**Bench soldering station with a SCARA arm**

**Who needs it**
- Builders of electronics test and assembly lines, who bolt it to a bench in a guarded cell. It replaces hand soldering of through-hole joints.
- 300 a year.

**What it must do**
- Reach 400 mm from the shoulder to the vertical tool shaft.
- Carry 3 kg on that shaft and press with 83 N, as buyers also fit other tools.
- Swing 300 mm at full reach and stop within 0.5 s, with 3 kg.
- Bring the tip back within 0.1 mm.
- Let the iron be set from upright to 25° of lean, with the soldering point moving no more than 0.5 mm.
- Rest on the joint with no more than 3 N. The iron must rise if air fails.
- Hold a 176 × 140 mm board, which must not go in the wrong way round. It has 3.1 mm holes at (−83, 20) and (83, 40) from its centre.
- Change solder spools without tools.

**What it must fit**
- A tapped steel bench plate, drilled to our pattern.
- Present arm mounts: four M8 on a 120 mm square.
- Present tools: a 16 mm shaft.
- The existing soldering controller: a 24 V, 150 W iron, air at 5 bar and at 0.7 bar, nitrogen, one 28 mm hose.
- Solder wire of 0.8 mm on 500 g spools, 100 mm across and 50 wide.

**Limits**
- 850 mm of bench depth for all standing parts, plugs included.
- 36 kg, for two people to lift.
- 230 V, 660 W.
- Flux fumes, solder splashes, a tip at 380 °C.
- ISO 10218-1: two-channel stop, 250 mm/s in teaching.

**Cost**
- Sell near €15,000; parts and labour under €8,000; tooling under €40,000, recovered over two years.

**Our shop**
- Machining, sheet metal, welding, finishing and assembly in house; regular foundries, moulders, board assemblers, toolmakers and motion-part dealers.

## Design

**What the arm has to carry**

I split the 400 mm reach into 225 mm of inner arm and 175 mm of outer arm. The timed swing is at full stretch, where the inertia is largest. I estimate the outer arm at 5.5 kg with its centre 300 mm from the shoulder, and the inner arm at 2 kg. With 3 kg at the end, the inertia is 5.5 × 0.3² + 3 × 0.4² plus a little for the inner arm, about 1.05 kg m². A 300 mm chord at 400 mm is 0.77 rad. In 0.5 s that needs 4 × 0.77 / 0.5² = 12.3 rad/s², so 13 N m.

For the gears I weigh planetary against strain wave. A planetary gear with 3 arcmin of play moves the tip 0.35 mm at 400 mm, and the brief allows 0.1. So both arm joints get strain wave gears of 51 to 1, with crossed roller bearings inside. At about two thirds efficiency a 100 W motor gives 0.32 × 51 × 0.67 = 11 N m, too little for swings repeated without a pause. The shoulder therefore gets 200 W: 0.64 × 51 × 0.67 = 22 N m, under the size 20 gear's rated 25. Rotor and wave generator, some 0.00005 × 51² = 0.13 kg m², raise the need to about 15 N m. The elbow keeps 100 W and a size 17 gear rated at 16 N m. It turns about 0.22 kg m², its own rotor included, so a quarter turn in 0.5 s takes 25 rad/s² and 5.5 N m.

The lift is a 16 mm ball screw spline, which gives buyers the shaft they want and combines lift and roll in one rod. A 100 W motor drives the screw nut 24 to 36: 0.32 × 1.5 × 2π / 0.016 × 0.8 = 150 N, against 83 N of press. A screw with 16 mm of lead runs back under load, so this motor has a brake. Roll goes through two belts, 3 × 3 = 9 to 1, and gives 2.6 N m. A quarter turn of a 0.01 kg m² tool in 0.5 s needs 0.25 N m. Rolling alone would screw the quill up or down, so the controller turns the screw nut along with it.

**Where the controller goes**

A separate motion cabinet costs another housing, another panel and a set of plugs and cables. I put the electronics in the pedestal. With the 152 mm supply and the 130 mm boards in line, the back would move out by about 130 mm and the station would take 889 mm of bench. Back to back on one upright sheet they fit, and the standing parts take 759 mm from front feet to rear plugs. The sheet slides out through the rear window with everything plugged in, as the harness has a slack loop in the box above the shoulder.

A bought supply makes 48 V at 12.5 A, 600 W, or about 660 W from the mains. Each amplifier sits on its motor, so the moving harness carries feeds, a bus, signals and air, but no motor phases. It crosses in a conduit that swivels on the shoulder and elbow axes. Those stay 225 mm apart in every pose, so the arch keeps its shape; a free loop from the pedestal's back to the outer arm would have to stretch and fold. The 28 mm soldering hose doesn't fit into the conduit beside the harness, so it does hang in such a loop, from a bracket under the riser's upper plate to a clip that leans with the iron.

**Castings, hood and riser**

Pedestal, shoulder support, inner arm and outer chassis have ribs, bosses and seats at many heights. I reckon die casting tools at some €30,000 each, three times the whole tooling budget for the four. Sand patterns cost far less, so these are A356 sand castings with drafted walls, and only mating faces, openings and holes are machined. The chassis' gear, motor and spline nut seats are bored in one set-up, which keeps the elbow and quill axes parallel. The hood has a curved skin of 2.5 mm; one ABS mould is to fit the remaining budget, and the hood draws straight up.

The soldering head reaches 197 mm below the quill's end with the iron lowered. On the bench itself, the tip would lie 35 mm under the bench's surface even at the top of the lift. A riser of 120 mm solves this. A solid bar between its plates would add 7.6 kg and bring the station to 39.6 kg, so I weld a 121 × 5 mm tube between two plates. The upper plate is ground true after welding.

**Keeping the soldering point still**

If the iron leaned about a pin near its slide, some 200 mm up, 30° would shift the tip by about 100 mm. Instead the slide's carrier runs in a groove of 220 mm radius, centred on the lowered tip. The groove gives 30°. The carrier's tongue has at most 0.03 mm of play over about 31 mm between its end centres, which can swing the tip 0.03 × 220 / 31 = 0.21 mm either way before the bolts clamp it. With 0.04 mm the point could shift by 0.6 mm from one side to the other, over the 0.5 allowed. The limit mustn't hang on the user's care, so I pay for closer milling.

The iron moves 20 mm on a double-acting twin-rod cylinder with two 8 mm pistons. A return spring pulls 5.6 N on the raised iron, which weighs 3.7 N, so it stays up without air. Lowered, 0.7 bar on 100 mm² gives 7.0 N; with 3.7 N of weight and against 8.2 N of spring, 2.5 N reaches the joint. At 30° it is 2.0 N. A plain cylinder at 5 bar would press with some 50 N. A magnetic switch reports the iron up before the arm moves.

The spool hangs under the quill, on an arm that reaches round to its front. A thumb screw comes off and the spool slides out backward. The same screw presses a felt on the spool so that it can't overrun. A steel guard stands between spool and iron.

**The board and the bench**

The board drops down chamfers onto two acetal rests with 3 mm pins, 20 and 40 mm off centre. Turned round, it doesn't find them. The frame slides in slots of the leg frame, so the board can still be moved fore and aft after bolting down. Plates here are laser cut, as they need no tools.

**Building and servicing it**

Gears and motors go on the shoulder support and the chassis first. The plate of the screw nut floats in 5.5 mm holes until the quill has run through its stroke and centred it; only then is it tightened. The arm is set on the pedestal as one, then come harness, electronics, box covers and head. The hood lifts off after two screws, with nothing unplugged. A key reaches the wave generator screws and grease plugs from below, at the shoulder once the electronics are drawn out.

**Check against the brief**

- Reach: met, 225 + 175 = 400 mm.
- 3 kg and 83 N: the drives suffice. The press puts 83 × 0.4 = 33 N m on the shoulder bearing and 83 × 0.175 = 14.5 N m on the elbow's; their tilting ratings are still to be confirmed; to be tested.
- 300 mm in 0.5 s: about 15 N m needed, 22 rated; to be tested with the hose on.
- 0.1 mm return: not shown. With the tip 63 mm off the quill's axis, roll alone must return within 0.09°; the belts' play is to be worked out and the return tested.
- Lean: met, 30° against 25°. Shift of the point: met as far as play goes, 2 × 0.03 × 220 / 31 = 0.43 mm from one side to the other; pushing the carrier to the same side before clamping should avoid even that. A tip that stands off the groove's centre adds about half its offset, and 0.07 mm is left for that. The holder can shift and turn in its screw holes, which alone allows almost 0.5 mm of offset, so a gauge, not in the model yet, must set the tip within 0.13 mm; the shift is to be tested too.
- Tip force: 2.0 to 2.5 N of 3 by calculation, but 0.05 bar more air would use up the rest, so the pressure must be set by force gauge; rod friction is to be tested. Rise without air: 1.9 N to spare, to be tested too.
- Board: met; all four corners lie within reach, and it fits one way only.
- Spool change without tools: met.
- M8 mount on 120 mm and 16 mm shaft: met.
- Bench plate: met; M8 on a 180 mm square for the riser, two per foot.
- Existing controller, hose and spool: met; iron, air, nitrogen and hose have their fittings, and the spool its spindle.
- Bench depth: met, 759 mm of 850. Mass: 32 kg of 36 by estimate, so not shown until the parts are weighed.
- 230 V: met by the supply's rating. 660 W: open, as 600 W out needs 91% efficiency; the supply's data must confirm it, or the drives be capped.
- Fumes, splashes, 380 °C: a steel guard shields the spool and air purges the pedestal, but the quill is bare; whether it needs bellows is to be tested.
- Stop and teaching speed: two relay channels drop the drive power, and the controller holds 250 mm/s; to be tested. Whether both reach the performance level that ISO 10218-1 asks for must be worked out. End stops of shoulder and elbow: missed, as they don't halt the arm at full speed.
- Cost: not costed; before release, quotes must show parts and labour under €8,000 and tooling under €40,000. Sand castings, a single mould, laser-cut plates and the controller in the base serve it.

I accept some weak spots, but not the first. Shoulder and elbow have no brakes, and their buffers take a slow run-on, not a blow at full speed. A runaway arm could break through and strike whoever teaches it, so before release buffers and stop bolts must be sized to halt it at full speed and full stretch with 3 kg, and be tested so with the motors off. Larger ones may cost some degrees of swing. The model doesn't have them yet. The tool hose limits roll to about 115° each way; the board's worst corner needs 83°. The head would meet the bench 95 mm below the top of the 150 mm stroke. With the tip on a joint, the spool hangs only 10 mm above the board, so tall parts behind the joint are out. The supply passes the pedestal's window with 2 mm to spare on its side. The motors' peak torques of 56 and 28 N m exceed the gears' rated torque, so the amplifiers are set to hold them to the peaks that the gear maker permits; the swings need only 15 and 5.5 N m.

design.py (build123d, millimetres) builds the pieces and their assembly, and ends with product, the parts list, where each made piece names the folder of its shop programs. Its other words: bodies: what moves as one, the first standing still; joins: how the copies of a body hold; joints: a tree, each at 0 in the pose drawn; stops: copies that meet at the end of a range; loops: pins that close a linkage; couples: gears, screws, belts and cables; springs: their two ends; cables: drawn only; order: each copy with the way it comes from, and how far; show: about six seconds of the product at work; stands: false if it is held, hung or bolted down; mounted: what a wall, door or bench holds; yearly: how many are made in a year; spec: the ratings, loads, sizes and flows of such a product; drives: what moves each axis; tools: tool points with their payload; unit: two parts of one bought reducer or screw. Part 1 of 5:

FILE: design.py
"""Bench soldering station: a 400 mm SCARA arm with its controller in the base, on a riser, with a soldering head and a board fixture."""

import math
from functools import cache

from build123d import *


# Axes. The shoulder is measured from straight ahead (-y), the elbow from the inner arm.
INNER_L, OUTER_L = 225, 175
SHOULDER_POSE, ELBOW_POSE, ROLL_POSE = -90, 87, 3
SHOULDER_RANGE, ELBOW_RANGE, ROLL_RANGE = 132, 141, 360
STROKE, STROKE_UP, OVERTRAVEL, LEAD = 150, 45, 3, 16  # the lift's buffers are met that far past each end of its stroke

# Threads: pitch, and clearance hole (ISO 273 medium)
PITCH = {2.5: 0.45, 3: 0.5, 4: 0.7, 5: 0.8, 6: 1, 8: 1.25, 10: 1.5}
CLEAR = {2.5: 2.9, 3: 3.4, 4: 4.5, 5: 5.5, 6: 6.6, 8: 9}
CLINCH = {3: 4.2, 4: 5.4}  # holes for self-clinching nuts and standoffs
LEAD_IN, SLIP = 0.5, 0.02  # chamfer at the mouth of a seat; what a pilot is under its H7 seat
DOWEL_TRAVEL = 1  # the second dowel of a pair stands in a slot, that much longer than wide
DRAFT = 1.2  # sand castings
EDGE_BREAK = 0.3  # the chamfer that the mill puts on cut edges within a hand's reach; it is not drawn

# Riser
RISER_H, RISER_TUBE, RISER_WALL = 120, 121, 5
SOLE_W, SOLE_T, SOLE_BOLTS = 210, 15, 180
DECK_W, DECK_T, DECK_STOCK = 170, 9.5, 0.5
RISER_VENT, TUBE_SEAT_D, TUBE_SEAT = 60, 122, 2  # a recess in each plate centres the tube
TUBE_L = RISER_H - SOLE_T - DECK_T + 2 * TUBE_SEAT
BASE_BOLTS = 120  # the arm's mounting face: four M8 on this square
BASE_DOWELS, BASE_DOWEL_OUT = [(-64, 30), (64, 30)], 7  # the second stands in a slot of the pedestal's foot
HOSE_SCREWS = [(34, 77), (74, 77)]
HOSE_T, HOSE_LEAN, HOSE_KNEE, HOSE_AT, HOSE_Y, HOSE_D = 3, 25, 46, 26, 112, 28

# Pedestal, from its mounting face
BASE_W, BASE_FRONT, BASE_H = 104, -52, 184
BASE_BACK, BASE_WALL, BASE_ROOF, BASE_RIM = 175, 6, 8, 10
BASE_CORNER, BASE_TOP_CORNER, BASE_BLEND = 24, 50, 146
FOOT_W, FOOT_T = 150, 12
NECK_H, NECK_FRONT, NECK_NOSE, NECK_FLANK, NECK_ROOF = 242, 92, 22, 126, 12
NECK_BOLTS = [(x, y) for x in (-33, 33) for y in (128, 156)]
NECK_DOWELS = [(-33, 142), (33, 142)]  # the second stands in a slot of the support
NECK_WAY, NECK_WAY_Y = (42, 46), 135  # the harness climbs through it
WINDOW_W, WINDOW_Z, WINDOW_R = 80, (14, 168), 5  # milled, from the same foot as the panel's threads
HATCH_D, LID_T, LID_BACK, LID_TAIL = 60, 10, 88, 60
LID_SCREWS = [(-31, -24), (31, -24), (-21, 78), (21, 78)]
KEY_WAY = 18  # through lid and arm cover, for a key to the gears' plugs and wave generator screws
AIR_INLET = (-BASE_W / 2, 50, 160)

# Electronics in the pedestal
PANEL_W, PANEL_Z, PANEL_T = 100, (8, 180), 2
PANEL_SCREWS = [(x, z) for x in (-44, 44) for z in (16, 94, 172)]
PLUG_L, CORD_Y = 38, 5  # how far the plugs stand out behind
INLET_AT, INLET_CUT, INLET_SCREWS = (0, 62), (27.5, 32), 40  # IEC 60320 C14
IO_AT, IO_SHELL, IO_SCREWS = (0, 93), 57.7, 63.5  # D-sub, 37 poles, IEC 60807 size C
SHELL_H, SHELL_PLAY = 10.7, (3, 1.6)  # a D-sub's rear shell, and what its cut-out for front mounting is larger
PANEL_SOCKETS = [(-22, 112), (0, 112), (22, 112)]  # stop circuit, Ethernet, USB
PANEL_AIR = [(-22, 133), (0, 133), (22, 133)]
SOCKET_D, SOCKET_HOLE = 12, 12.2  # M12 x 1
CARRIER_X, CARRIER_T, CARRIER_Y, CARRIER_Z, CARRIER_TAB = 3, 2, (-25, 128), (17, 165), 19
CARRIER_SCREWS = [(19, 28), (19, 154)]
RUNNER, RUNNER_Y, RUNNER_SLOT, RUNNER_SCREWS, RUNNER_LEAD = (12, 50, 17), 61, (2.4, 9), 30, 6  # the carrier's guides; their slots leave it 3 up and down, as floor and roof are as cast
SUPPLY, SUPPLY_Y, SUPPLY_Z = (41, 152, 102), 52, 94
SUPPLY_SCREWS = [(SUPPLY_Y + y, SUPPLY_Z + z) for y in (-45, 45) for z in (-38, 38)]
EARTH_AT = (138, 28)
PCB_T, CARD, CARD_Y, POWER_Z, CONTROL_Z, STANDOFF_L = 1.6, (130, 62), 55, 59, 128, 8
CARD_HOLES = [(x, y) for x in (-60, 42) for y in (-26, 26)]
POWER, POWER_HOLES = (CARD[0], 74), [(-60, -31), (-60, 31), (43, -18.5), (43, 31)]
SUPPLY_PLUG, FEED_PLUGS = 29, (-29.5, -15, -0.5, 14)  # along the power board's rear edge
LINK_PLUGS, STOP_PLUG, TEACH_PLUG, DUMP_PLUG = [(-42, 31), (-20, -24)], (-4, 31), (-22, 31), (15, -15)  # on its face, and the link's other end
MODE_PLUG, HEAT_PLUG = (-6, 23), (3, -15)  # for the mode key and the resistor's thermal switch
EDGE_PLUGS, SIGNAL_PLUG, TOOL_PLUG = {"usb": -22, "ethernet": -10, "pendant": 2, "lamps": 18}, (15, -24), (22, 25)  # likewise on the control board
AMP, AMP_Z, AMP_BOSS, PEG_IN = (48, 56), 31, 5, 5
AMP_HOLES = [(x, y) for x in (-11, 11) for y in (-23, 10)]
AMP_PLUGS = {"feed": (16.8, 3.7), "motor": (2.8, 2.2), "encoder": (-8.8, 2.1), "brake": (-18.3, 2.4)}  # along its upper edge, and above its face

# Shoulder support and box, from the top of the neck
SUPPORT_W, SUPPORT_T, SUPPORT_RIB, SUPPORT_RIB_H, SUPPORT_GEAR = 101, 14, 8, 44, 3
BOX_FRONT, BOX_H, BOX_T, BOX_FLANGE = -55, 184, 1.5, 14
BOX_SCREWS = [(y, z) for y in (BOX_FRONT + 9, BASE_BACK - 9) for z in (35, 154)]
BOX_FOOT_SCREWS = [(62, 7), (108, 7)]
BOX_REAR_SCREWS = [(-20, 7), (20, 7)]
LAMPS = [(-7, 170), (7, 170), (-7, 157), (7, 157), (20, 157), (33, 157)]
LAMP_CARD, LAMP_CARD_AT, LAMP_CARD_HOLES = (70, 40), (10, 158), [(-30, 4), (30, 14)]
LAMP_PLUG, BEACON_PLUG, HARNESS_Z = (-8, -15), (23, -15), 138
LOOP_Y, LOOP_Z, LOOP_PITCH = 71, (56, 116), 31  # the harness' service loop, 220 long
RESISTOR, RESISTOR_AT, RESISTOR_FEET, RESISTOR_TAGS, BODY_EARTH_AT = (49, 29, 15), (0, 80), (39.7, 21.4), 66, (-8, 103)
BEACON_AT = (33, -25)
PENDANT_AT = (36, 150)
MODE_AT, MODE_D, MODE_FLATS, MODE_L, MODE_NUT = (0, 162), 19, 17.4, 30, (22, 3)  # the mode key's switch, in the box's back
THERMAL_SWITCH = (20, 8, 4)  # on the braking resistor
GLAND_D, GLAND_H, GLAND_THREAD, GLAND_BORE = 46, 29, 32, 26  # M32 x 1.5
FEED_LANES, TOOL_LANE, AIR_LANES = [(6, 3.5, 5), (-6, -3.5, 5), (-6, 3.5, 5)], (0, -7, 4.2), [(6, -3.5, 6), (0, 7, 6), (0, 0, 4)]  # x and y in the conduit, and diameter
CONDUIT_D, CONDUIT_ROOT, CONDUIT_PITCH, CONDUIT_CROWN = 35, 31, 6, 730
TIE_W, TIE_T, TIE_HEAD, TIE_LEAN = 4.8, 1.3, (8, 7.9, 5.6), 5  # the cable tie on the conduit, that far past its crown

# Strain wave gears, hat type, sizes 20 and 17: diameters, bolt circles, and depths below the mounting face
GEAR_1 = dict(d=90, ring_circle=84, spline=70, out_circle=62, flex=51, ring=18.5, long=29, seal=76, out_seal=54)
GEAR_2 = dict(d=80, ring_circle=74, spline=60, out_circle=54, flex=43.5, ring=17, long=26.5, seal=66, out_seal=46)
GEAR_RATIO, RING_SCREWS, OUT_SCREWS = 51, 12, 16  # a 50 to 1 set gives 51 with its flexspline held

# Servomotors of 200 and 100 W, with the usual flanges and the usual thread in the end of a keyed shaft
MOTOR_1 = dict(side=60, flange=7, pilot=50, circle=70, screws=4, shaft=14, out=30, long=74, key=5, thread=4, thread_depth=10)
MOTOR_2 = dict(side=40, flange=5, pilot=30, circle=46, screws=2, shaft=8, out=25, long=70, key=3, thread=3, thread_depth=9)
ENCODER_L, BRAKE_L = 17, 22
SEAL_W, SEAL_DEPTH, MOTOR_THREAD = 1.4, 0.8, 6.2  # a groove squeezes its 1 mm O-ring by a fifth; blind threads keep the grease in

# Inner arm, from its underside
INNER_Z, INNER_T, INNER_HUBS, INNER_WAIST = 318, 34, (52, 47), 42
INNER_WALL, INNER_RIB, INNER_FLOOR, INNER_COVER, INNER_BAYS = 5, 5, 10, 1.5, [(52, 109), (114, 163)]
INNER_SCREWS = [(x, y) for x in (54, 111.5, 161) for y in (-34, 34)]
STOP_1_R, STOP_1_ANGLE, STOP_2_R, STOP_2_ANGLE = 83, 147, 52, 18  # the buffers are met 2 degrees past each range
BUFFER_D, BUFFER_H, BUFFER_FLOOR, ELBOW_BUFFER_D = 24, 13, 5, 22

# Outer arm, from the chassis' underside
OUTER_Z, BAND_H, BAND_LEDGE = 363, 36, 2
PLAN = [(-52, 52, 50), (191, 52, 75), (232, 0, 22)]  # half of the hood's plan: corners, with their radii
CROWN = [(-38, 37, 35), (129, 37, 24), (131, 0, 100)]  # and of its flat top
CREASE = [(-52, 159), (0, 155), (60, 144), (120, 129), (150, 120), (175, 111), (195, 101), (210, 89), (221, 77), (226, 71)]  # its height along the arm
HOOD_H, HOOD_WALL, HOOD_DRAFT, HOOD_BEVEL, HOOD_EDGE = 185, 2.5, 1.5, 7, 7
HOOD_BLEND, HOOD_PLAY = 1.5, 0.3  # the rounding of the hood's inside corners, and the play on the chassis' lip
GATE_X, GATE_W, GATE_RELIEF_D, GATE_RELIEF = 80, 6, 12, 0.8  # the hood's gate under its rim, and the chassis' pocket for the scar
BOSS_H, BOSS_D, BOSS_FOOT, BOSS_HOLE = 152, 45, (66, 70), 34
CHIN = [(42, 0), (32, -15), (29, -33)]  # the cone under the arm, round the quill
FLOOR_T, CHASSIS_WALL, LIP_H, PAD_H, IDLER_PAD, CHASSIS_GEAR, SPLINE_SEAT = 6, 6.5, 4, 12, 7, 2, 2
POST_Y, POST_W, LOW_POST, HIGH_POST = 39.5, 11, 46, 64
NUT_POSTS, NUT_PLATE_HOLE = (142, 172), 5.5  # wide round their M4 screws, so that the plate finds its place on the quill
MOTOR_PLATE, MOTOR_PLATE_T, MOTOR_PLATE_SCREWS, NUT_PLATE_T = (42, 90), 4, 10, 8
BRACKET_T, BRACKET_Y, BRACKET_LEG, BRACKET_FOOT = 2, 33, (2, 24), 47
BRACKET_POSTS, BRACKET_TAB, STRUT_Z = [(x, y) for y in (-42, 42) for x in (7, 19)], 18, 171
USER_T, USER_W, USER_FRONT = 2, 58, 95
BRACKET_TOP = HOOD_H - HOOD_WALL
USER_Z = BRACKET_TOP + USER_T
HOOD_SCREW_X, HOOD_SCREW_Y, HOOD_EAR, USER_PLAY = 56, 24, 14, 0.5
USER_SCREWS = [(x, y) for x in (24, 88) for y in (-23, 23)]
USER_WINDOW, USER_WINDOW_X = (52, 37), 54
TOOL_SOCKET_X, TOOL_SHELL, TOOL_SCREWS = 36, 19.3, 25  # D-sub, 15 poles in three rows, IEC 60807 size E
BUTTON_AT, USER_AIR = (53, 9), [(53, -9), (71, -9), (71, 9)]

# Belts, HTD 3M x 9: teeth of the small pulley, the large pulley and the belt; height of the belt's middle
BELT_PITCH, BELT_W, PITCH_LINE = 3, 9, 0.38
GROOVE_D, GROOVE_DEPTH, GROOVE_FLARE, TOOTH_EDGE, TEETH_W = 2.05, 1.25, 10, 0.25, 10  # ISO 13050 H3M: a round root, flanks that flare, rounded tips
LIFT_BELT, ROLL_BELT_1, ROLL_BELT_2 = (24, 36, 80, 48.5), (16, 48, 73, 30.5), (20, 60, 85, 19.5)
PULLEY_T, PULLEY_BORE, PULLEY_CIRCLE, PULLEY_DROP = 11.5, 18, 25, 6.5
IDLER_H, IDLER_FOOT, IDLER_FOOT_T, IDLER_SCREWS, IDLER_Z = 21, 34, 5.5, 12, 14.5
IDLER_BEARING, IDLER_NEEDLES = (6, 15, 5), (8, 12, 10)  # 696 and HK0810, one inside each row of teeth

# Ball screw spline 16 x 16
QUILL_D, QUILL_BORE, QUILL_L, QUILL_Z = 16, 11, 350, 237
QUILL_FLAT, QUILL_FLAT_Z = 7, (6, 16)  # clocks the head
NUT_D, NUT_RING, NUT_FLANGE, NUT_FLANGE_T, NUT_CIRCLE = 36, 48, 64, 6, 56
COLLAR_D, COLLAR_T, COLLAR_SCREW, SLIT = 30, 12, 11.2, 1
LIFT_BUFFER_D, LIFT_BUFFER_T, LIFT_BUFFER_GRIP = 28, 3, 0.3
LIFT_STOPS = (STROKE_UP - STROKE - OVERTRAVEL, STROKE_UP + OVERTRAVEL)
SPLINE_NUT_Z, SCREW_NUT_Z = (-37, 13), (55, QUILL_Z + QUILL_L - COLLAR_T - LIFT_BUFFER_T + LIFT_STOPS[0] - OUTER_Z)

# Soldering head, from the quill's lower end; y is toward the back
CLAMP_H, CLAMP_FRONT, CLAMP_BACK, CLAMP_STEP = 22, -22, 34, 9
CLAMP_PINCH, ARC_SCREWS, FEEDER_SCREWS = (14, 11), [(-7, 4.5), (7, 4.5)], [(-19, 11), (-3, 11)]
TIP = (38, -50, -177)
ARC_R, ARC_W, ARC_T, ARC_ENDS, ARC_BOLTS, TILT = 220, 28, 6, (-3, 33), (-2.5, 2.5), 30
TONGUE, TONGUE_W, TONGUE_H, TONGUE_PLAY, ARC_GROOVE = (-4, 4), 12, 2, 0.03, 2.5  # the play is the most that the tongue may have, as it swings the tip
FEEDER_T, FEEDER_X, FEEDER_Z = 5, (-101, -14), (-60, 59)
WIRE_Y, WIRE_Z, WHEEL_X, WHEEL_D = 28, 36, -54, 13
GUIDE_X, GUIDE_Z, GUIDE_T, GUIDE_SCREWS = (-80, -29), (2, 59), 12, [(-74, 7), (-52, 7)]
STEPPER_SIDE, STEPPER_L, STEPPER_HOLES, STEPPER_PILOT = 28, 32, 23, 22  # NEMA 11
LEVER_PIVOT, SPRING_AT, SPRING_Z, SPRING_D, SPRING_WIRE = (-69, 18.5), (-41, 29.5), (7, 17), 4.4, 0.6
TAB_X, TAB_FRONT = (-46, -36), 6  # the pinch lever's thumb tab
LINK_X, LINK_T, LINK_SCREWS, SPOOL_ARM_SCREWS = -79, 5, (-44, -54), (-120, -136)
SPOOL_AT, SPOOL_D, SPOOL_W, SPOOL_FRONT, SPINDLE_D = (-5, -137), 100, 50, -24, 16
SPOOL_ARM_T, SPOOL_ARM_KNEE, SPOOL_RECESS, SPINDLE_COLLAR, SPINDLE_SCREWS, FELT_T, FELT_SQUEEZE = 4, -61, 7, 2, 10, 2.5, 0.5
SENSOR_AT, SENSOR_SCREWS, SENSOR_H, SENSOR_EYE = (59, -117), 6, 26, 14

# Iron and needle, from the tip
SLIDE_X, SLIDE_W, SLIDE_Z, SLIDE_STROKE, SLIDE_SCREWS, SLIDE_PORTS = (13, 27), 32, (125, 215), 20, (150, 170), (182, 209)
IRON_D, IRON_GRIP, IRON_L, HOLDER_Z = 21, 16, 218, (105, 117)
HOLDER_SCREWS, HOLDER_PINCH, GUARD_SCREWS, GUARD_T = [(21, 5), (21, 12)], 12, (-11, 2), 2
RETURN_D, RETURN_WIRE, RETURN_POSTS, RETURN_OUT, RETURN_POST_D = 8, 0.7, (121, 211), 6, 3  # the slide's return spring, on its front
UP_SWITCH, UP_SWITCH_AT, UP_SWITCH_SCREW = (7, 20, 5), (11.5, 202), 6  # on the slide's flank, behind the throttles
CARRIER_HEAD, STAY_T, STAY_X, STAY_FRONT, STAY_TAB = (189, 211), 3, (-35, -15, 10), -45, 16  # foot's end, web and tab's end in x
STAY_SCREWS, CLIP_AT, CLIP_LEAN = [(-27, 195), (-27, 205)], (2, 223), 42  # the clip stays under the outer arm at the top of the lift, at any roll
GAS_Z, GAS_D, GAS_END, BLOW_AT = 146, 7, -76, (-48, 152)
NEEDLE_LEAN, NEEDLE_AT, NEEDLE_OFFSET, NEEDLE_D, NEEDLE_T, NEEDLE_LINK_T, NEEDLE_SCREW_Z = 43, 108, 9, 8, 12, 3, 132

# P-clip at the tool hose's end
P_CLIP_D = 28  # diameter of the cable, pipe or hose that it holds
P_CLIP_W = 15  # width of the steel band
P_CLIP_T = 1  # thickness of the band
P_CLIP_LINER = 1.8  # thickness of the rubber under the band
P_CLIP_BEND = 1.5  # inner radius of the upper leg's bend
P_CLIP_HOLE = 6.4  # screw hole
P_CLIP_HX = 19.0  # from the bundle's axis to the screw
P_CLIP_END = 26.5  # from the bundle's axis to the legs' end
P_CLIP_RUN = 10.08  # straight rubber on the lower leg
P_CLIP_ARC = 304  # how far the rubber goes round the loop
P_CLIP_WIDE = 17.4  # width over the rubber

# Fixture
FEET = [(x, y) for x in (-148, 148) for y in (-518, -218)]
FLANGE_D, FLANGE_W, FLANGE_T, FLANGE_HOLES = 100, 52, 10, 81
POST_D, POST_NECK, POST_SHOULDER, LEGS_Z, LEGS_T = 50, 42, 29, 42, 6
LEGS_X, LEGS_Y, LEGS_BAR = (127, 169), (-542, -182), -240
FRAME_W, FRAME_Y, FRAME_T, FRAME_BAR, FRAME_TOE = 300, (-436, -250), 12, 14, (8, 12)
FRAME_BOLTS = [(x, y) for x in (-143, 143) for y in (-429, -257)]
RAILS, RAIL_W, RAIL_T = (-105, 61), 60, 3
WORK, WORK_Y, REST_W, REST_T, REST_AT, REST_SCREWS = (176, 140), -338, 16, 9, 22, 55
LEDGE, REST_LEAD, TOOLING_PINS = 5.4, 1.5, (20, 40)  # the left and the right pin stand differently, so that the board goes in one way only
TRAY_T, TRAY_W, TRAY_SCREWS = 1.5, 252, [(x, y) for x in (-121, 121) for y in (-429, -257)]
CLEANER_AT, CLEANER_SCREWS, CLEANER_H, DRIP_AT, DRIP_T = (110, -350), 45, 22, (-14, -345), 4

UP, DOWN, LEFT, RIGHT, FORE, AFT = (0, 0, 1), (0, 0, -1), (-1, 0, 0), (1, 0, 0), (0, -1, 0), (0, 1, 0)
CUT = Mode.SUBTRACT


def pitch_radius(teeth):
    return teeth * BELT_PITCH / (2 * math.pi)


def belt_span(belt):
    """Distance between the pulleys, and the slant of the straight runs."""
    small, large, span = pitch_radius(belt[0]), pitch_radius(belt[1]), 60
    for _ in range(20):
        slant = math.asin((large - small) / span)
        span = (belt[2] * BELT_PITCH - large * (math.pi + 2 * slant) - small * (math.pi - 2 * slant)) / (2 * math.cos(slant))
    return span, slant


def mesh_angles(belt):
    """Where a groove of the small and of the large pulley points, so that the belt's teeth lie in them."""
    span, slant = belt_span(belt)
    start = math.pi / 2 + slant
    return math.degrees(start), math.degrees(start + span * math.cos(slant) / pitch_radius(belt[1]))


IDLER_X = OUTER_L - belt_span(ROLL_BELT_2)[0]
ROLL_MOTOR_X = IDLER_X - belt_span(ROLL_BELT_1)[0]
LIFT_MOTOR_X = OUTER_L - belt_span(LIFT_BELT)[0]
BOX_Z = RISER_H + NECK_H
GEAR_Z = BOX_Z + SUPPORT_GEAR  # the mounting faces of both gears


# Features

def polar(r, angle):
    return r * math.cos(math.radians(angle)), r * math.sin(math.radians(angle))


def ring(circle, count, start=0):
    return [polar(circle / 2, start + k * 360 / count) for k in range(count)]


def square(side):
    return [(x * side / 2, y * side / 2) for x in (-1, 1) for y in (-1, 1)]


def at_z(points, z):
    return [(x, y, z) for x, y in points]


def at_y(points, y):
    return [(x, y, z) for x, z in points]


def at_x(points, x):
    return [(x, y, z) for y, z in points]


def facing(points, way):
    """A place at each point, with its z along way."""
    way = Vector(way)
    across = (0, 1, 0) if abs(way.X) > 0.99 else (1, 0, 0) if abs(way.Y) > 0.99 else Vector(0, 1, 0).cross(way)
    return [Plane(p, x_dir=across, z_dir=way).location for p in points]


def block(x, y, z, mode=Mode.ADD):
    with Locations((min(x), min(y), min(z))):
        Box(abs(x[1] - x[0]), abs(y[1] - y[0]), abs(z[1] - z[0]), align=Align.MIN, mode=mode)


def both(size, middle=0):
    return middle - size / 2, middle + size / 2


def rod(d, length, points, way, mode=Mode.ADD):
    with Locations(*facing(points, way)):
        Cylinder(d / 2, length, align=(Align.CENTER, Align.CENTER, Align.MIN), mode=mode)


def hole(d, depth, points, way):
    rod(d, depth, points, way, CUT)


def countersink(d, mouth, points, way):
    with Locations(*facing(points, way)):
        Cone(mouth / 2, d / 2, (mouth - d) / 2, align=(Align.CENTER, Align.CENTER, Align.MIN), mode=CUT)


def seat(d, depth, points, way):
    """An H7 bore with its lead-in."""
    hole(d, depth, points, way)
    countersink(d, d + 2 * LEAD_IN, points, way)


def tapped(m, depth, points, way):
    """A blind thread, drilled three pitches deeper."""
    hole(m, depth, points, way)
    hole(round(m - PITCH[m], 1), depth + 3 * PITCH[m], points, way)


def sunk(m, depth, points, way):
    """A hole for an ISO 10642 screw."""
    hole(CLEAR[m], depth, points, way)
    countersink(CLEAR[m], 2.24 * m, points, way)


def outline(points, r=0):
    """A polygon with rounded corners; a third number in a point is that corner's own radius."""
    if sum(a[0] * b[1] - b[0] * a[1] for a, b in zip(points, [*points[1:], points[0]])) < 0:
        points = points[::-1]
    with BuildSketch() as shape:
        Polygon(*[p[:2] for p in points], align=None)
        for p in points:
            if radius := p[2] if len(p) > 2 else r:
                fillet(shape.vertices().sort_by_distance((p[0], p[1], 0))[0], radius)
    return shape.sketch


def oblong(x, y, r=0):
    return outline([(x[0], y[0]), (x[1], y[0]), (x[1], y[1]), (x[0], y[1])], r)


def slot(a, b, width):
    with BuildSketch() as shape:
        with Locations(Location(((a[0] + b[0]) / 2, (a[1] + b[1]) / 2), math.degrees(math.atan2(b[1] - a[1], b[0] - a[0])))):
            SlotCenterToCenter(math.dist(a, b), width)
    return shape.sketch


def along_z(sketch, z, mode=Mode.ADD):
    extrude(Plane.XY.offset(z[0]) * sketch, z[1] - z[0], dir=UP, mode=mode)


def along_y(sketch, y, mode=Mode.ADD):
    """The sketch is drawn in x and z."""
    extrude(Plane.XZ.offset(-y[0]) * sketch, y[1] - y[0], dir=AFT, mode=mode)


def along_x(sketch, x, mode=Mode.ADD):
    """The sketch is drawn in y and z."""
    extrude(Plane.YZ.offset(x[0]) * sketch, x[1] - x[0], dir=RIGHT, mode=mode)


def turned(profile, at=(0, 0), mode=Mode.ADD):
    """Revolves (radius, z) points about an upright axis."""
    revolve(Pos(*at) * (Plane.XZ * outline(profile)), Axis((*at, 0), UP), mode=mode)


def drafted(sketch, z, mode=Mode.ADD, draft=DRAFT):
    """Extrudes an outline from z[0], where it is largest, to z[1]."""
    flip = z[1] < z[0]
    with BuildPart() as prism:
        extrude(sketch, abs(z[1] - z[0]), dir=UP, taper=draft)
        if flip:
            mirror(about=Plane.XY, mode=Mode.REPLACE)
    add(Pos(0, 0, z[0]) * prism.part, mode=mode)


def cast_boss(d, z, points):
    for p in points:
        turned([(0, z[0]), (d / 2 + abs(z[1] - z[0]) * math.tan(math.radians(2)), z[0]), (d / 2, z[1]), (0, z[1])], p)


def bent_strip(points, t):
    """The section of a sheet whose middle runs through the points, bent to an inside radius of t."""
    points = [Vector(p) for p in points]
    ways = [(b - a).normalized() for a, b in zip(points, points[1:])]
    sides = []
    for side in (1, -1):
        sides.append([])
        for p, a, b in zip(points, [ways[0], *ways], [*ways, ways[-1]]):
            q, turn = p + Vector(-a.Y - b.Y, a.X + b.X) * (side * t / 2 / (1 + a.dot(b))), a.cross(b).Z * side
            sides[-1].append((q.X, q.Y, 0 if abs(turn) < 1e-6 else t if turn > 0 else 2 * t))
    return outline(sides[0] + sides[1][::-1])


def hexagon(flats, z, mode=Mode.ADD):
    along_z(outline(ring(flats / math.cos(math.pi / 6), 6)), z, mode)


# Riser

def make_riser_sole():
    with BuildPart() as sole:
        along_z(oblong(both(SOLE_W), both(SOLE_W), 10), (0, SOLE_T))
        hole(CLEAR[8], SOLE_T, at_z(square(SOLE_BOLTS), 0), UP)
        hole(RISER_VENT, SOLE_T, [(0, 0, 0)], UP)
        hole(TUBE_SEAT_D, TUBE_SEAT, [(0, 0, SOLE_T)], DOWN)
    return sole.part


def make_riser_tube():
    with BuildPart() as tube:
        rod(RISER_TUBE, TUBE_L, [(0, 0, 0)], UP)
        hole(RISER_TUBE - 2 * RISER_WALL, RISER_H, [(0, 0, 0)], UP)
    return tube.part


def make_riser_deck():
    """Its face is ground, and its holes are finished, once the riser is welded, true to the sole."""
    with BuildPart() as deck:
        along_z(oblong(both(DECK_W), both(DECK_W), 6), (0, DECK_T))
        hole(8, DECK_T, at_z(square(BASE_BOLTS), 0), UP)
        hole(5, DECK_T, at_z(HOSE_SCREWS, 0), UP)
        hole(RISER_VENT, DECK_T, [(0, 0, 0)], UP)
        hole(TUBE_SEAT_D, TUBE_SEAT, [(0, 0, 0)], UP)
        seat(6, DECK_T, at_z(BASE_DOWELS, DECK_T), DOWN)
    return deck.part


HOSE_WAY = (math.sin(math.radians(HOSE_LEAN)), 0, math.cos(math.radians(HOSE_LEAN)))
HOSE_SEAT = Vector(HOSE_KNEE + 1, HOSE_Y, -HOSE_T / 2) + Vector(HOSE_WAY[2], 0, -HOSE_WAY[0]) * HOSE_AT + Vector(HOSE_WAY) * (HOSE_T / 2)


def make_hose_bracket():
    """Hangs under the riser's deck, and leans the tool hose's gland away from the pedestal"""
    reach = polar(HOSE_AT + 22, -HOSE_LEAN)
    with BuildPart() as bracket:
        along_y(bent_strip([(HOSE_KNEE - 20, -HOSE_T / 2), (HOSE_KNEE + 1, -HOSE_T / 2), (HOSE_KNEE + 1 + reach[0], reach[1] - HOSE_T / 2)], HOSE_T), both(44, HOSE_Y))
        along_z(outline([(82, 69), (82, 85), (HOSE_KNEE - 4, 85), (HOSE_KNEE - 4, HOSE_Y, 0), (HOSE_KNEE - 20, HOSE_Y, 0), (HOSE_KNEE - 20, 69)], 2), (-HOSE_T, 0))
        hole(CLEAR[5], HOSE_T, at_z(HOSE_SCREWS, 0), DOWN)
        hole(25.4, HOSE_T, [HOSE_SEAT], -Vector(HOSE_WAY))
    return bracket.part


# Pedestal

def pedestal_plan(inset, corner, back):
    """The front is a shallow vee, for the draft from the upright parting."""
    x, y = BASE_W / 2 - inset, BASE_FRONT + inset
    return outline([(0, y - 0.4, 0), (x, y + 0.8, corner - inset), (x, back, 0), (-x, back, 0), (-x, y + 0.8, corner - inset)])


def neck_plan(inset, back):
    x, y = BASE_W / 2 - inset, NECK_FRONT + inset
    return outline([(0, y - 0.5, 0), (NECK_NOSE - inset / 2, y, 8), (x, NECK_FLANK + inset / 2, 8), (x, back, 0), (-x, back, 0), (-x, NECK_FLANK + inset / 2, 8), (inset / 2 - NECK_NOSE, y, 8)])


def pedestal_body():
    x = FOOT_W / 2
    with BuildPart() as body:
        loft([Plane.XY.offset(z) * pedestal_plan(0, r, BASE_BACK) for z, r in ((0, BASE_CORNER), (BASE_BLEND, BASE_CORNER), (BASE_H, BASE_TOP_CORNER))], ruled=True)
        along_z(neck_plan(0, BASE_BACK), (BASE_H - 10, NECK_H))
        along_z(outline([(0, -x - 1, 0), (x, -x + 1), (x, x), (0, x + 2, 0), (-x, x), (-x, -x + 1)], 12), (0, FOOT_T))
    return body.part


BUFFERS = [polar(STOP_1_R, side * STOP_1_ANGLE - 90) for side in (-1, 1)]


def pedestal_room(past=0, stock=0):
    """The core, which reaches past the hatch, the neck's way and the window."""
    back = BASE_BACK - BASE_RIM
    with BuildPart() as room:
        loft([Plane.XY.offset(z) * pedestal_plan(BASE_WALL, r, back) for z, r in ((BASE_WALL, BASE_CORNER), (BASE_BLEND - 2, BASE_CORNER), (BASE_H - BASE_ROOF, BASE_TOP_CORNER - 3))], ruled=True)
        along_z(neck_plan(BASE_WALL, back), (BASE_H - 20, NECK_H - NECK_ROOF))
        hole(15, 20, at_z(BUFFERS, BASE_H), DOWN)  # bosses for the buffers' screws
        rod(HATCH_D, 20 + past, [(0, 0, BASE_H - 20)], UP)
        along_z(oblong(both(NECK_WAY[0]), both(NECK_WAY[1], NECK_WAY_Y), 10), (NECK_H - 20, NECK_H + past))
        along_y(oblong(both(WINDOW_W - 2 * stock), (WINDOW_Z[0] + stock, WINDOW_Z[1] - stock), WINDOW_R), (back - 5, BASE_BACK + past))
    return room.part


RUNNER_X = CARRIER_X + CARRIER_T / 2
RUNNER_HOLES = [(RUNNER_X, y) for y in both(RUNNER_SCREWS, RUNNER_Y)]


def dowel_slot(dowels, width):
    """Points at the first dowel, so that the second only clocks the piece"""
    x, y = dowels[1]
    return slot(*((end, y) for end in both(DOWEL_TRAVEL, x)), width)


def make_pedestal():
    with BuildPart() as pedestal:
        add(pedestal_body())
        add(pedestal_room(1), mode=CUT)
        hole(CLEAR[8], FOOT_T, at_z(square(BASE_BOLTS), 0), UP)
        seat(6, BASE_DOWEL_OUT + 0.5, at_z(BASE_DOWELS[:1], 0), UP)
        along_z(dowel_slot(BASE_DOWELS, 6), (0, BASE_DOWEL_OUT + 0.5), CUT)
        drafted(dowel_slot(BASE_DOWELS, 6 + 2 * LEAD_IN), (0, LEAD_IN), CUT, 45)
        hole(5.8, BASE_DOWEL_OUT + 2, at_z(BASE_DOWELS, 0), UP)
        sunk(4, BASE_WALL, at_z(RUNNER_HOLES, 0), UP)
        sunk(4, BASE_ROOF, at_z(RUNNER_HOLES, BASE_H), DOWN)
        hole(4, BASE_ROOF, at_z(LID_SCREWS, BASE_H), DOWN)
        tapped(8, 13, at_z(BUFFERS, BASE_H), DOWN)
        hole(6, NECK_ROOF, at_z(NECK_BOLTS, NECK_H), DOWN)
        seat(5, NECK_ROOF, at_z(NECK_DOWELS, NECK_H), DOWN)
        tapped(4, 8, at_y([(x, z) for x, z in PANEL_SCREWS], BASE_BACK), FORE)
        hole(6, BASE_WALL, [AIR_INLET], RIGHT)
    return pedestal.part


def make_pedestal_lid():
    """Closes the hatch; its tail lies between the shoulder's buffers."""
    with BuildPart() as lid:
        along_z(oblong(both(LID_TAIL), (0, LID_BACK), 8), (0, LID_T))
        rod(BASE_W, LID_T, [(0, 0, 0)], UP)
        hole(KEY_WAY, LID_T, [(0, 0, 0)], UP)
        sunk(4, LID_T, at_z(LID_SCREWS, LID_T), DOWN)
    return lid.part


def d_cut_out(shell, screws):
    """For a D-sub that is mounted from the front; the holes of its screws open into it."""
    with BuildSketch() as cut:
        RectangleRounded(shell + SHELL_PLAY[0], SHELL_H + SHELL_PLAY[1], 2)
        SlotCenterToCenter(screws, CLEAR[3])
    return cut.sketch


def make_connector_panel():
    with BuildPart() as panel:
        along_y(oblong(both(PANEL_W), PANEL_Z, 3), (0, PANEL_T))
        along_y(oblong(both(INLET_CUT[0], INLET_AT[0]), both(INLET_CUT[1], INLET_AT[1]), 1), (0, PANEL_T), CUT)
        along_y(Pos(IO_AT) * d_cut_out(IO_SHELL, IO_SCREWS), (0, PANEL_T), CUT)
        for z in (26, 32, 38, 150, 156, 162):
            along_y(slot((-30, z), (4, z), 3), (0, PANEL_T), CUT)
        hole(CLEAR[4], PANEL_T, at_y(PANEL_SCREWS + CARRIER_SCREWS, 0), AFT)
        hole(SOCKET_HOLE, PANEL_T, at_y(PANEL_SOCKETS + PANEL_AIR, 0), AFT)
        hole(CLEAR[3], PANEL_T, at_y([(x, INLET_AT[1]) for x in both(INLET_SCREWS)], 0), AFT)
    return panel.part


CARD_STANDOFFS = [(CARD_Y + y, middle + z) for middle, holes in ((POWER_Z, POWER_HOLES), (CONTROL_Z, CARD_HOLES)) for y, z in holes]


def make_carrier():
    """Holds the supply on one side and the two boards on the other"""
    x, (low, high) = CARRIER_X + CARRIER_T / 2, CARRIER_Z
    with BuildPart() as carrier:
        along_z(bent_strip([(x, CARRIER_Y[0]), (x, BASE_BACK - CARRIER_T / 2), (CARRIER_SCREWS[0][0] + 8, BASE_BACK - CARRIER_T / 2)], CARRIER_T), CARRIER_Z)
        along_x(oblong((CARRIER_Y[1], BASE_BACK + 10), (low + CARRIER_TAB, high - CARRIER_TAB), 4), (0, 40), CUT)
        hole(CLINCH[4], CARRIER_T, at_y(CARRIER_SCREWS, BASE_BACK), FORE)
        hole(CLEAR[3], CARRIER_T, at_x(SUPPLY_SCREWS, CARRIER_X), RIGHT)
        hole(CLINCH[3], CARRIER_T, at_x(CARD_STANDOFFS, CARRIER_X), RIGHT)
        hole(CLINCH[4], CARRIER_T, at_x([EARTH_AT], CARRIER_X), RIGHT)
    return carrier.part


def make_carrier_runner():
    """One on the floor and one under the roof take the carrier's edges at its centre of mass; the slot's mouth is a funnel"""
    (w, long, high), (gap, deep) = RUNNER, RUNNER_SLOT
    half = [(gap / 2, -long), (gap / 2, long / 2 - RUNNER_LEAD), (gap / 2 + RUNNER_LEAD, long / 2 + RUNNER_LEAD)]
    with BuildPart() as runner:
        along_z(oblong(both(w), both(long), 1), (0, high))
        along_z(outline(half + [(-x, y) for x, y in half[::-1]]), (high - deep, high), CUT)
        hole(4, high, [(0, y, 0) for y in both(RUNNER_SCREWS)], UP)
    return runner.part


def bare_board(size, holes, pegs=()):
    with BuildPart() as board:
        along_z(oblong(both(size[0]), both(size[1]), 2), (0, PCB_T))
        hole(3.2, PCB_T, at_z(holes, 0), UP)
        if pegs:
            hole(3, PCB_T, at_z(pegs, 0), UP)  # for the pegs of Micro-Fit sockets
    return board.part


def make_power_board():
    return bare_board(POWER, POWER_HOLES, [(POWER[0] / 2 - PEG_IN, y) for y in FEED_PLUGS])


def make_control_board():
    return bare_board(CARD, CARD_HOLES)


def make_amplifier_board():
    return bare_board(AMP, AMP_HOLES, [(AMP_PLUGS[name][0], AMP[1] / 2 - PEG_IN) for name in ("feed", "motor")])


def make_lamp_board():
    return bare_board(LAMP_CARD, LAMP_CARD_HOLES)


# Shoulder

SUPPORT_Y = (BOX_FRONT + BOX_T + 1, BASE_BACK - BOX_T)

RESISTOR_HOLES = [(side * RESISTOR_FEET[0] / 2, side * RESISTOR_FEET[1] / 2) for side in (-1, 1)]
RESISTOR_SCREWS = [(RESISTOR_AT[0] + x, RESISTOR_AT[1] + y) for x, y in RESISTOR_HOLES]


def motor_holes(motor):
    return ring(motor["circle"], motor["screws"], 45)


def motor_seat(motor, z):
    """The pilot's bore and the recess for its O-ring, below a face at z."""
    hole(motor["pilot"], z, [(0, 0, z)], DOWN)
    hole(motor["pilot"] + 2 * SEAL_W, SEAL_DEPTH, [(0, 0, z)], DOWN)


def support_body():
    """A plate between two ribs, which carries the shoulder drive out over the inner arm"""
    x = SUPPORT_W / 2
    with BuildPart() as body:
        drafted(oblong((-x, x), SUPPORT_Y, 6), (0, SUPPORT_T))
        for side in (-1, 1):
            foot, top = [oblong(both(SUPPORT_RIB - 2 * d, side * (x - SUPPORT_RIB / 2 - 0.6)), y, 2) for d, y in ((0, (-25, 152)), (0.8, (75, 135)))]
            loft([Plane.XY.offset(SUPPORT_T - 1) * foot, Plane.XY.offset(SUPPORT_RIB_H) * top], ruled=True)
        drafted(oblong(both(NECK_WAY[0] + 2), both(NECK_WAY[1] + 2, NECK_WAY_Y), 10), (SUPPORT_T, 0), CUT, 2)
    return body.part


def make_shoulder_support():
    with BuildPart() as support:
        add(support_body())
        seat(GEAR_1["d"], SUPPORT_GEAR, [(0, 0, 0)], UP)
        motor_seat(MOTOR_1, SUPPORT_T)
        tapped(3, 7.5, at_z(ring(GEAR_1["ring_circle"], RING_SCREWS), SUPPORT_GEAR), UP)
        tapped(4, MOTOR_THREAD, at_z(motor_holes(MOTOR_1), SUPPORT_T), DOWN)
        tapped(3, 7.5, at_z(RESISTOR_SCREWS, SUPPORT_T), DOWN)
        tapped(4, 8, at_z([BODY_EARTH_AT], SUPPORT_T), DOWN)
        hole(CLEAR[6], SUPPORT_T, at_z(NECK_BOLTS, 0), UP)
        seat(5, SUPPORT_T, at_z(NECK_DOWELS[:1], 0), UP)
        along_z(dowel_slot(NECK_DOWELS, 5), (0, SUPPORT_T), CUT)
        drafted(dowel_slot(NECK_DOWELS, 5 + 2 * LEAD_IN), (0, LEAD_IN), CUT, 45)
        for side in (-1, 1):
            tapped(3, 7, at_x(BOX_FOOT_SCREWS, side * SUPPORT_W / 2), (-side, 0, 0))
        tapped(3, 7, at_y(BOX_REAR_SCREWS, SUPPORT_Y[1]), FORE)
    return support.part


LAMP_STANDOFFS = [(LAMP_CARD_AT[0] + x, LAMP_CARD_AT[1] + z) for x, z in LAMP_CARD_HOLES]


def double_d(d, flats):
    with BuildSketch() as shape:
        Circle(d / 2)
        Rectangle(flats, d, mode=Mode.INTERSECT)
    return shape.sketch


def make_box_frame():
    """Front, top and back of the shoulder box in one sheet, with flanges for the side covers."""
    x, half, top = SUPPORT_W / 2, BOX_T / 2, BOX_H - BOX_T / 2
    with BuildPart() as frame:
        along_x(bent_strip([(BOX_FRONT + half, 0), (BOX_FRONT + half, top), (BASE_BACK - half, top), (BASE_BACK - half, 0)], BOX_T), both(SUPPORT_W))
        for wall, way in ((BOX_FRONT, 1), (BASE_BACK, -1)):
            for side in (-1, 1):
                block((side * (x - 3 * BOX_T), side * x), (wall, wall + way * BOX_T), (SUPPORT_T + 12, BOX_H - 22), CUT)
            along_z(bent_strip([(half - x, wall + way * BOX_FLANGE), (half - x, wall + way * half), (x - half, wall + way * half), (x - half, wall + way * BOX_FLANGE)], BOX_T), (SUPPORT_T + 14, BOX_H - 24))
        hole(CLINCH[3], SUPPORT_W, at_x(BOX_SCREWS, -x), RIGHT)
        hole(3, BOX_T, at_y(LAMPS, BOX_FRONT), AFT)
        hole(CLINCH[3], BOX_T, at_y(LAMP_STANDOFFS, BOX_FRONT), AFT)
        hole(GLAND_THREAD + 0.4, BOX_T, [(0, 0, BOX_H)], DOWN)
        hole(SOCKET_HOLE, BOX_T, at_z([BEACON_AT], BOX_H), DOWN)
        hole(SOCKET_HOLE, BOX_T, at_y([PENDANT_AT], BASE_BACK), FORE)
        along_y(Pos(MODE_AT) * double_d(MODE_D + 0.2, MODE_FLATS + 0.2), (BASE_BACK - BOX_T, BASE_BACK), CUT)
        hole(CLEAR[3], BOX_T, at_y(BOX_REAR_SCREWS, BASE_BACK), FORE)
    return frame.part


def make_box_cover():
    with BuildPart() as cover:
        along_x(oblong((BOX_FRONT, BASE_BACK), (0, BOX_H), 2 * BOX_T), (0, BOX_T))
        hole(CLEAR[3], BOX_T, at_x(BOX_SCREWS + BOX_FOOT_SCREWS, 0), RIGHT)
    return cover.part


# Inner arm

def inner_plan(inset):
    """Two hubs and the waist between them."""
    with BuildSketch() as plan:
        with Locations((INNER_L / 2, 0)):
            Rectangle(INNER_L, 2 * (INNER_WAIST - inset))
        for x, r in zip((0, INNER_L), INNER_HUBS):
            with Locations((x, 0)):
                Circle(r - inset)
        fillet([v for v in plan.vertices() if abs(abs(v.Y) - INNER_WAIST + inset) < 0.01], 30 + inset)
    return plan.sketch


GEAR_SEATS = [(0, GEAR_1), (INNER_L, GEAR_2)]
INNER_STOPS = (STOP_1_R, INNER_L - STOP_2_R)


def inner_body(stock=0):
    """Open below: a recess under each gear, and two bays on each side of a middle rib"""
    y = INNER_WAIST - INNER_WALL - 0.5
    with BuildPart() as body:
        drafted(inner_plan(0), (INNER_T, 0))
        for x, gear in GEAR_SEATS:
            r = gear["spline"] / 2 + 2 - stock
            turned([(0, 0), (r, 0), (r - stock / 4, INNER_FLOOR - stock), (0, INNER_FLOOR - stock)], (x, 0), CUT)
        for side in (-1, 1):
            for bay in INNER_BAYS:
                drafted(oblong(bay, sorted((side * INNER_RIB / 2, side * y)), 6), (0, INNER_T - INNER_WALL), CUT, 2)
        for x, y in INNER_SCREWS:
            cast_boss(9, (INNER_T - INNER_WALL + 1, 0), [(x, y)])
        cast_boss(16, (INNER_T - INNER_WALL + 1, 0), [(STOP_1_R, 0)])
    return body.part


def make_inner_arm():
    with BuildPart() as arm:
        add(inner_body())
        along_z(inner_plan(3), (0, INNER_COVER), CUT)
        for x, gear in GEAR_SEATS:
            ledge = GEAR_Z - INNER_Z - gear["ring"] - 4.5
            hole(gear["d"] + 3, INNER_T - ledge, [(x, 0, INNER_T)], DOWN)
            seat(gear["spline"], gear["long"] - gear["ring"] - 4.5, [(x, 0, ledge)], DOWN)
            hole(CLEAR[3], INNER_T, [(x + a, b, 0) for a, b in ring(gear["out_circle"], OUT_SCREWS)], UP)
            hole(10, INNER_T, [(x, 0, 0)], UP)  # for grease, and for the wave generator's screw when a motor is changed; the shoulder's is reached through the pedestal
        tapped(3, 7, at_z(INNER_SCREWS, INNER_COVER), UP)
        tapped(8, 12, [(INNER_STOPS[0], 0, INNER_COVER)], UP)
        tapped(8, 15, [(INNER_STOPS[1], 0, INNER_T)], DOWN)
    return arm.part


def make_inner_cover():
    with BuildPart() as cover:
        along_z(inner_plan(3.4), (0, INNER_COVER))
        hole(CLEAR[3], INNER_COVER, at_z(INNER_SCREWS, 0), UP)
        hole(CLEAR[8], INNER_COVER, [(INNER_STOPS[0], 0, 0)], UP)
        hole(KEY_WAY, INNER_COVER, [(x, 0, 0) for x, _ in GEAR_SEATS], UP)
    return cover.part


# Outer arm

def whole_plan(half):
    return outline(half + [(x, -y, r) for x, y, r in half[-2::-1]])


def outer_plan(inset):
    with BuildSketch() as plan:
        add(whole_plan(PLAN))
        offset(amount=-inset)
    return plan.sketch


def stations(half, count=28):
    """Evenly spaced points along half a plan, from its back to its nose, each with the way inward."""
    side = whole_plan(half).face().split(Plane.XZ, Keep.BOTTOM)
    rim = Wire([e for e in side.edges() if e.center().Y > 0.1])
    steps = [k / count for k in range(count + 1)]
    steps = steps if (rim @ 0).X < (rim @ 1).X else steps[::-1]
    return [(rim @ t, Vector(UP).cross(rim % t) * (1 if steps[0] else -1)) for t in steps]


def row(places, insets, heights):
    """The stations, each moved inward and raised."""
    return [p + way * d + Vector(0, 0, z) for (p, way), d, z in zip(places, insets, heights)]


def hoop(half):
    """The closed curve through a row of points and their mirror images."""
    whole = half + [Vector(p.X, -p.Y, p.Z) for p in half[-2:0:-1]]
    return Wire([Edge.make_spline(whole, periodic=True, parameters=list(range(len(whole) + 1)))])


def crease_height(x):
    (x0, z0), (x1, z1) = next((pair for pair in zip(CREASE, CREASE[1:]) if x <= pair[1][0]), CREASE[-2:])
    return z0 + (z1 - z0) * (x - x0) / (x1 - x0)

def hood_body(wall):
    """Upright flanks, a bevel along their crease, and a hump that slopes down to the nose, where the quill's boss rises from it."""
    plan, crown = stations(PLAN), stations(CROWN)
    count, heights = len(plan), [crease_height(p.X) for p, _ in plan]
    crease = [wall + (z - BAND_H) * math.tan(math.radians(HOOD_DRAFT)) for z in heights]
    nose = [min(max((p.X - 150) / 70, 0), 1) for p, _ in plan]
    rim, ridge = row(plan, [wall] * count, [BAND_H] * count), row(plan, crease, [z - 0.4 * wall for z in heights])
    valley = row(plan, [d + HOOD_BEVEL - 0.2 * wall * n for d, n in zip(crease, nose)], [z + HOOD_BEVEL - wall * (0.5 + 0.2 * n) for z, n in zip(heights, nose)])
    top = row(crown, [wall * (0.85 - 0.4 * n) for n in nose], [HOOD_H - wall] * count)
    below, above = ([p + (q - p).normalized() * HOOD_BLEND / 2 for p, q in zip(valley, side)] for side in (ridge, top))  # a blend joins the bevel to the hump
    hoops = [hoop(half) for half in (rim, ridge, below, [(a + 2 * p + b) / 4 for a, p, b in zip(below, valley, above)], above, top)]
    skin = [Shell.make_loft(hoops[:3], ruled=True), Shell.make_loft(hoops[2:5]), Shell.make_loft(hoops[4:], ruled=True)]
    with BuildPart() as body:
        add(Solid(Shell([Face(hoops[0]), *(face for band in skin for face in band.faces()), Face(hoops[-1])])))
        if wall:
            fillet(body.edges().sort_by_distance(hoops[1] @ 0.5)[0], HOOD_BLEND)
        fillet(body.faces().sort_by(Axis.Z)[-1].edges(), HOOD_EDGE - wall)
        turned([(0, BOSS_FOOT[1] - 10), (BOSS_FOOT[0] / 2 - wall, BOSS_FOOT[1] - 10), (BOSS_FOOT[0] / 2 - wall, BOSS_FOOT[1]), (BOSS_D / 2 - wall, BOSS_H - wall, 3.5 - wall), (0, BOSS_H - wall)], (OUTER_L, 0))
        if not wall:
            hump = body.faces().filter_by(GeomType.BSPLINE).sort_by_distance((OUTER_L, 0, BOSS_H))[0]
            fillet(hump.inner_wires()[0].edges(), HOOD_BLEND)
    return body.part


HOOD_SCREWS = [(HOOD_SCREW_X, y) for y in both(2 * HOOD_SCREW_Y)]


def user_plan(play=0):
    """Round about the gland, with a notch for each of the hood's two ears."""
    y, notch, (a, b) = USER_W / 2 + play, HOOD_SCREW_Y - 4.5 + play, both(HOOD_EAR - 2 * play, HOOD_SCREW_X)
    half = [(-y, y, y - 1), (a, y, 2), (a, notch, 4), (b, notch, 4), (b, y, 2), (USER_FRONT + play, y, 6)]
    return outline(half + [(u, -v, r) for u, v, r in half[::-1]])


def make_hood():
    """Two screws hold it; it lifts off over the user plate and up the conduit, with nothing unplugged."""
    with BuildPart() as hood:
        add(hood_body(0))
        add(hood_body(HOOD_WALL), mode=CUT)
        hole(BOSS_HOLE, 20, [(OUTER_L, 0, BOSS_H - 6)], UP)
        along_z(user_plan(USER_PLAY), (BRACKET_TOP - 1, HOOD_H + 1), CUT)
        hole(CLEAR[3], HOOD_WALL, at_z(HOOD_SCREWS, HOOD_H), DOWN)
    return hood.part


ROLL_POSTS, LIFT_POSTS = [[round(x) + d for d in (-MOTOR_PLATE_SCREWS, MOTOR_PLATE_SCREWS)] for x in (ROLL_MOTOR_X, LIFT_MOTOR_X)]
POSTS = [(xs, side * POST_Y, h) for side in (-1, 1) for xs, h in ((ROLL_POSTS, LOW_POST), (LIFT_POSTS, HIGH_POST), (NUT_POSTS, HIGH_POST))]
BRACKET_FEET = [((x, ROLL_POSTS[0] - 2), y, LOW_POST) for x, y in BRACKET_POSTS[::2]]
ELBOW_STOPS = [polar(STOP_2_R, side * STOP_2_ANGLE) for side in (-1, 1)]


def chassis_body():
    """A tub with the quill's cone below, and the pads and posts of the drives inside."""
    with BuildPart() as body:
        drafted(outer_plan(-BAND_LEDGE), (0, BAND_H + LIP_H))
        drafted(outer_plan(CHASSIS_WALL - BAND_LEDGE), (BAND_H + LIP_H, FLOOR_T), CUT)
        turned([(0, 1), (CHIN[0][0], 1), *CHIN, (0, CHIN[-1][1])], (OUTER_L, 0))
        cast_boss(GEAR_2["d"] + 6, (FLOOR_T - 1, PAD_H), [(0, 0)])
        for stop in ELBOW_STOPS:
            drafted(slot((0, 0), stop, 18), (FLOOR_T - 1, PAD_H), draft=2)
        cast_boss(IDLER_FOOT + 8, (FLOOR_T - 1, IDLER_PAD), [(IDLER_X, 0)])
        for (a, b), y, h in POSTS + BRACKET_FEET:
            grow = (h - FLOOR_T) * math.tan(math.radians(DRAFT))
            drafted(slot((a, y), (b, y), POST_W + 2 * grow), (FLOOR_T - 1, h))
            drafted(oblong((a - 7.5, b + 7.5), sorted((y, math.copysign(60, y)))) & outer_plan(0), (FLOOR_T - 1, BAND_H + LIP_H))
    return body.part


def gate_relief():
    y = PLAN[0][1] - HOOD_WALL - HOOD_PLAY + GATE_RELIEF_D / 2
    return slot(*((x, y) for x in both(GATE_W, GATE_X)), GATE_RELIEF_D)


def make_chassis():
    with BuildPart() as chassis:
        add(chassis_body())
        with BuildSketch() as rebate:
            add(outer_plan(-5))
            add(outer_plan(HOOD_WALL + HOOD_PLAY), mode=CUT)
        along_z(rebate.sketch, (BAND_H, BAND_H + LIP_H), CUT)
        along_z(gate_relief(), (BAND_H - GATE_RELIEF, BAND_H), CUT)
        seat(GEAR_2["d"], CHASSIS_GEAR, [(0, 0, 0)], UP)
        motor_seat(MOTOR_2, PAD_H)
        hole(3, PAD_H, at_z(ring(GEAR_2["ring_circle"], RING_SCREWS), 0), UP)
        tapped(4, MOTOR_THREAD, [(-y, x, PAD_H) for x, y in motor_holes(MOTOR_2)], DOWN)
        hole(8, PAD_H, at_z(ELBOW_STOPS, 0), UP)
        hole(NUT_FLANGE + 1, FLOOR_T - SPLINE_SEAT, [(OUTER_L, 0, FLOOR_T)], DOWN)
        seat(NUT_RING, 40, [(OUTER_L, 0, SPLINE_SEAT)], DOWN)
        tapped(4, 8, [(OUTER_L + x, y, SPLINE_SEAT) for x, y in ring(NUT_CIRCLE, 6)], DOWN)
        for y in both(2 * IDLER_SCREWS):
            along_z(slot((IDLER_X - 2, y), (IDLER_X + 2, y), CLEAR[4]), (0, IDLER_PAD), CUT)
        for xs, y, h in POSTS:
            tapped(4, 10, [(x, y, h) for x in xs], DOWN)
        tapped(4, 10, at_z(BRACKET_POSTS, LOW_POST), DOWN)
    return chassis.part


def make_motor_plate():
    """Slides on its slots to tension the belt"""
    with BuildPart() as plate:
        along_z(oblong(both(MOTOR_PLATE[0]), both(MOTOR_PLATE[1]), 3), (0, MOTOR_PLATE_T))
        hole(MOTOR_2["pilot"] + 0.2, MOTOR_PLATE_T, [(0, 0, 0)], UP)
        hole(4, MOTOR_PLATE_T, at_z(motor_holes(MOTOR_2), 0), UP)
        for x in both(2 * MOTOR_PLATE_SCREWS):
            for y in both(2 * POST_Y):
                along_z(slot((x - 2.5, y), (x + 2.5, y), CLEAR[4]), (0, MOTOR_PLATE_T), CUT)
    return plate.part


NUT_PLATE_SCREWS = [(x - OUTER_L, y) for x in NUT_POSTS for y in both(2 * POST_Y)]


def make_nut_plate():
    """Carries the ball screw nut. It floats on its posts until the quill has lined that up with the spline nut, and is then screwed down"""
    back, y = NUT_POSTS[0] - OUTER_L - 6, POST_Y + 5
    with BuildPart() as plate:
        along_z(outline([(back, -y, 4), (3, -y, 4), (34, -17, 20), (34, 17, 20), (3, y, 4), (back, y, 4)]), (0, NUT_PLATE_T))
        seat(NUT_RING, NUT_PLATE_T, [(0, 0, 0)], UP)
        hole(4, NUT_PLATE_T, at_z(ring(NUT_CIRCLE, 6), 0), UP)
        hole(NUT_PLATE_HOLE, NUT_PLATE_T, at_z(NUT_PLATE_SCREWS, 0), UP)
    return plate.part


def tip_diameter(teeth):
    return 2 * (pitch_radius(teeth) - PITCH_LINE)


def flange_diameter(teeth):
    return round(tip_diameter(teeth)) + 4


@cache
def tooth_section(teeth):
    """One groove points along x."""
    tip, r = tip_diameter(teeth) / 2, GROOVE_D / 2
    centre = Vector(tip - GROOVE_DEPTH + r, 0)
    flank = [centre + Vector(polar(r, 90 + GROOVE_FLARE)) + Vector(polar(s, GROOVE_FLARE)) for s in (0, 1)]
    with BuildSketch() as groove:
        with BuildLine():
            sides = Polyline(*flank, *(Vector(p.X, -p.Y) for p in flank[::-1]))
            ThreePointArc(sides @ 1, centre - Vector(r, 0), sides @ 0)
        make_face()
    with BuildSketch() as section:
        Circle(tip)
        with PolarLocations(0, teeth):
            add(groove.sketch, mode=CUT)
        fillet([v for v in section.vertices() if math.hypot(v.X, v.Y) > tip - 0.001], TOOTH_EDGE)
    return section.sketch


def toothed(teeth, low, start=0):
    along_z(Rot(0, 0, start) * tooth_section(teeth), (low, low + TEETH_W))


SPLINE_PHASE = mesh_angles(ROLL_BELT_2)[1] - ROLL_POSE


def nut_pulley(teeth, start):
    """Sits on the nut's spigot, with z = 0 and its flange on the nut's face."""
    with BuildPart() as pulley:
        rod(flange_diameter(teeth), PULLEY_T - TEETH_W, [(0, 0, 0)], UP)
        toothed(teeth, PULLEY_T - TEETH_W, start)
        seat(PULLEY_BORE, PULLEY_T, [(0, 0, 0)], UP)
        hole(CLEAR[3], PULLEY_T, at_z(ring(PULLEY_CIRCLE, 6), 0), UP)
    return pulley.part


def make_spline_pulley():
    return nut_pulley(ROLL_BELT_2[1], SPLINE_PHASE)


def make_screw_pulley():
    return nut_pulley(LIFT_BELT[1], 0)


IDLER_PHASE = mesh_angles(ROLL_BELT_1)[1] - mesh_angles(ROLL_BELT_2)[0]
IDLER_SHOULDER, IDLER_LIP = IDLER_H - IDLER_BEARING[2], 1
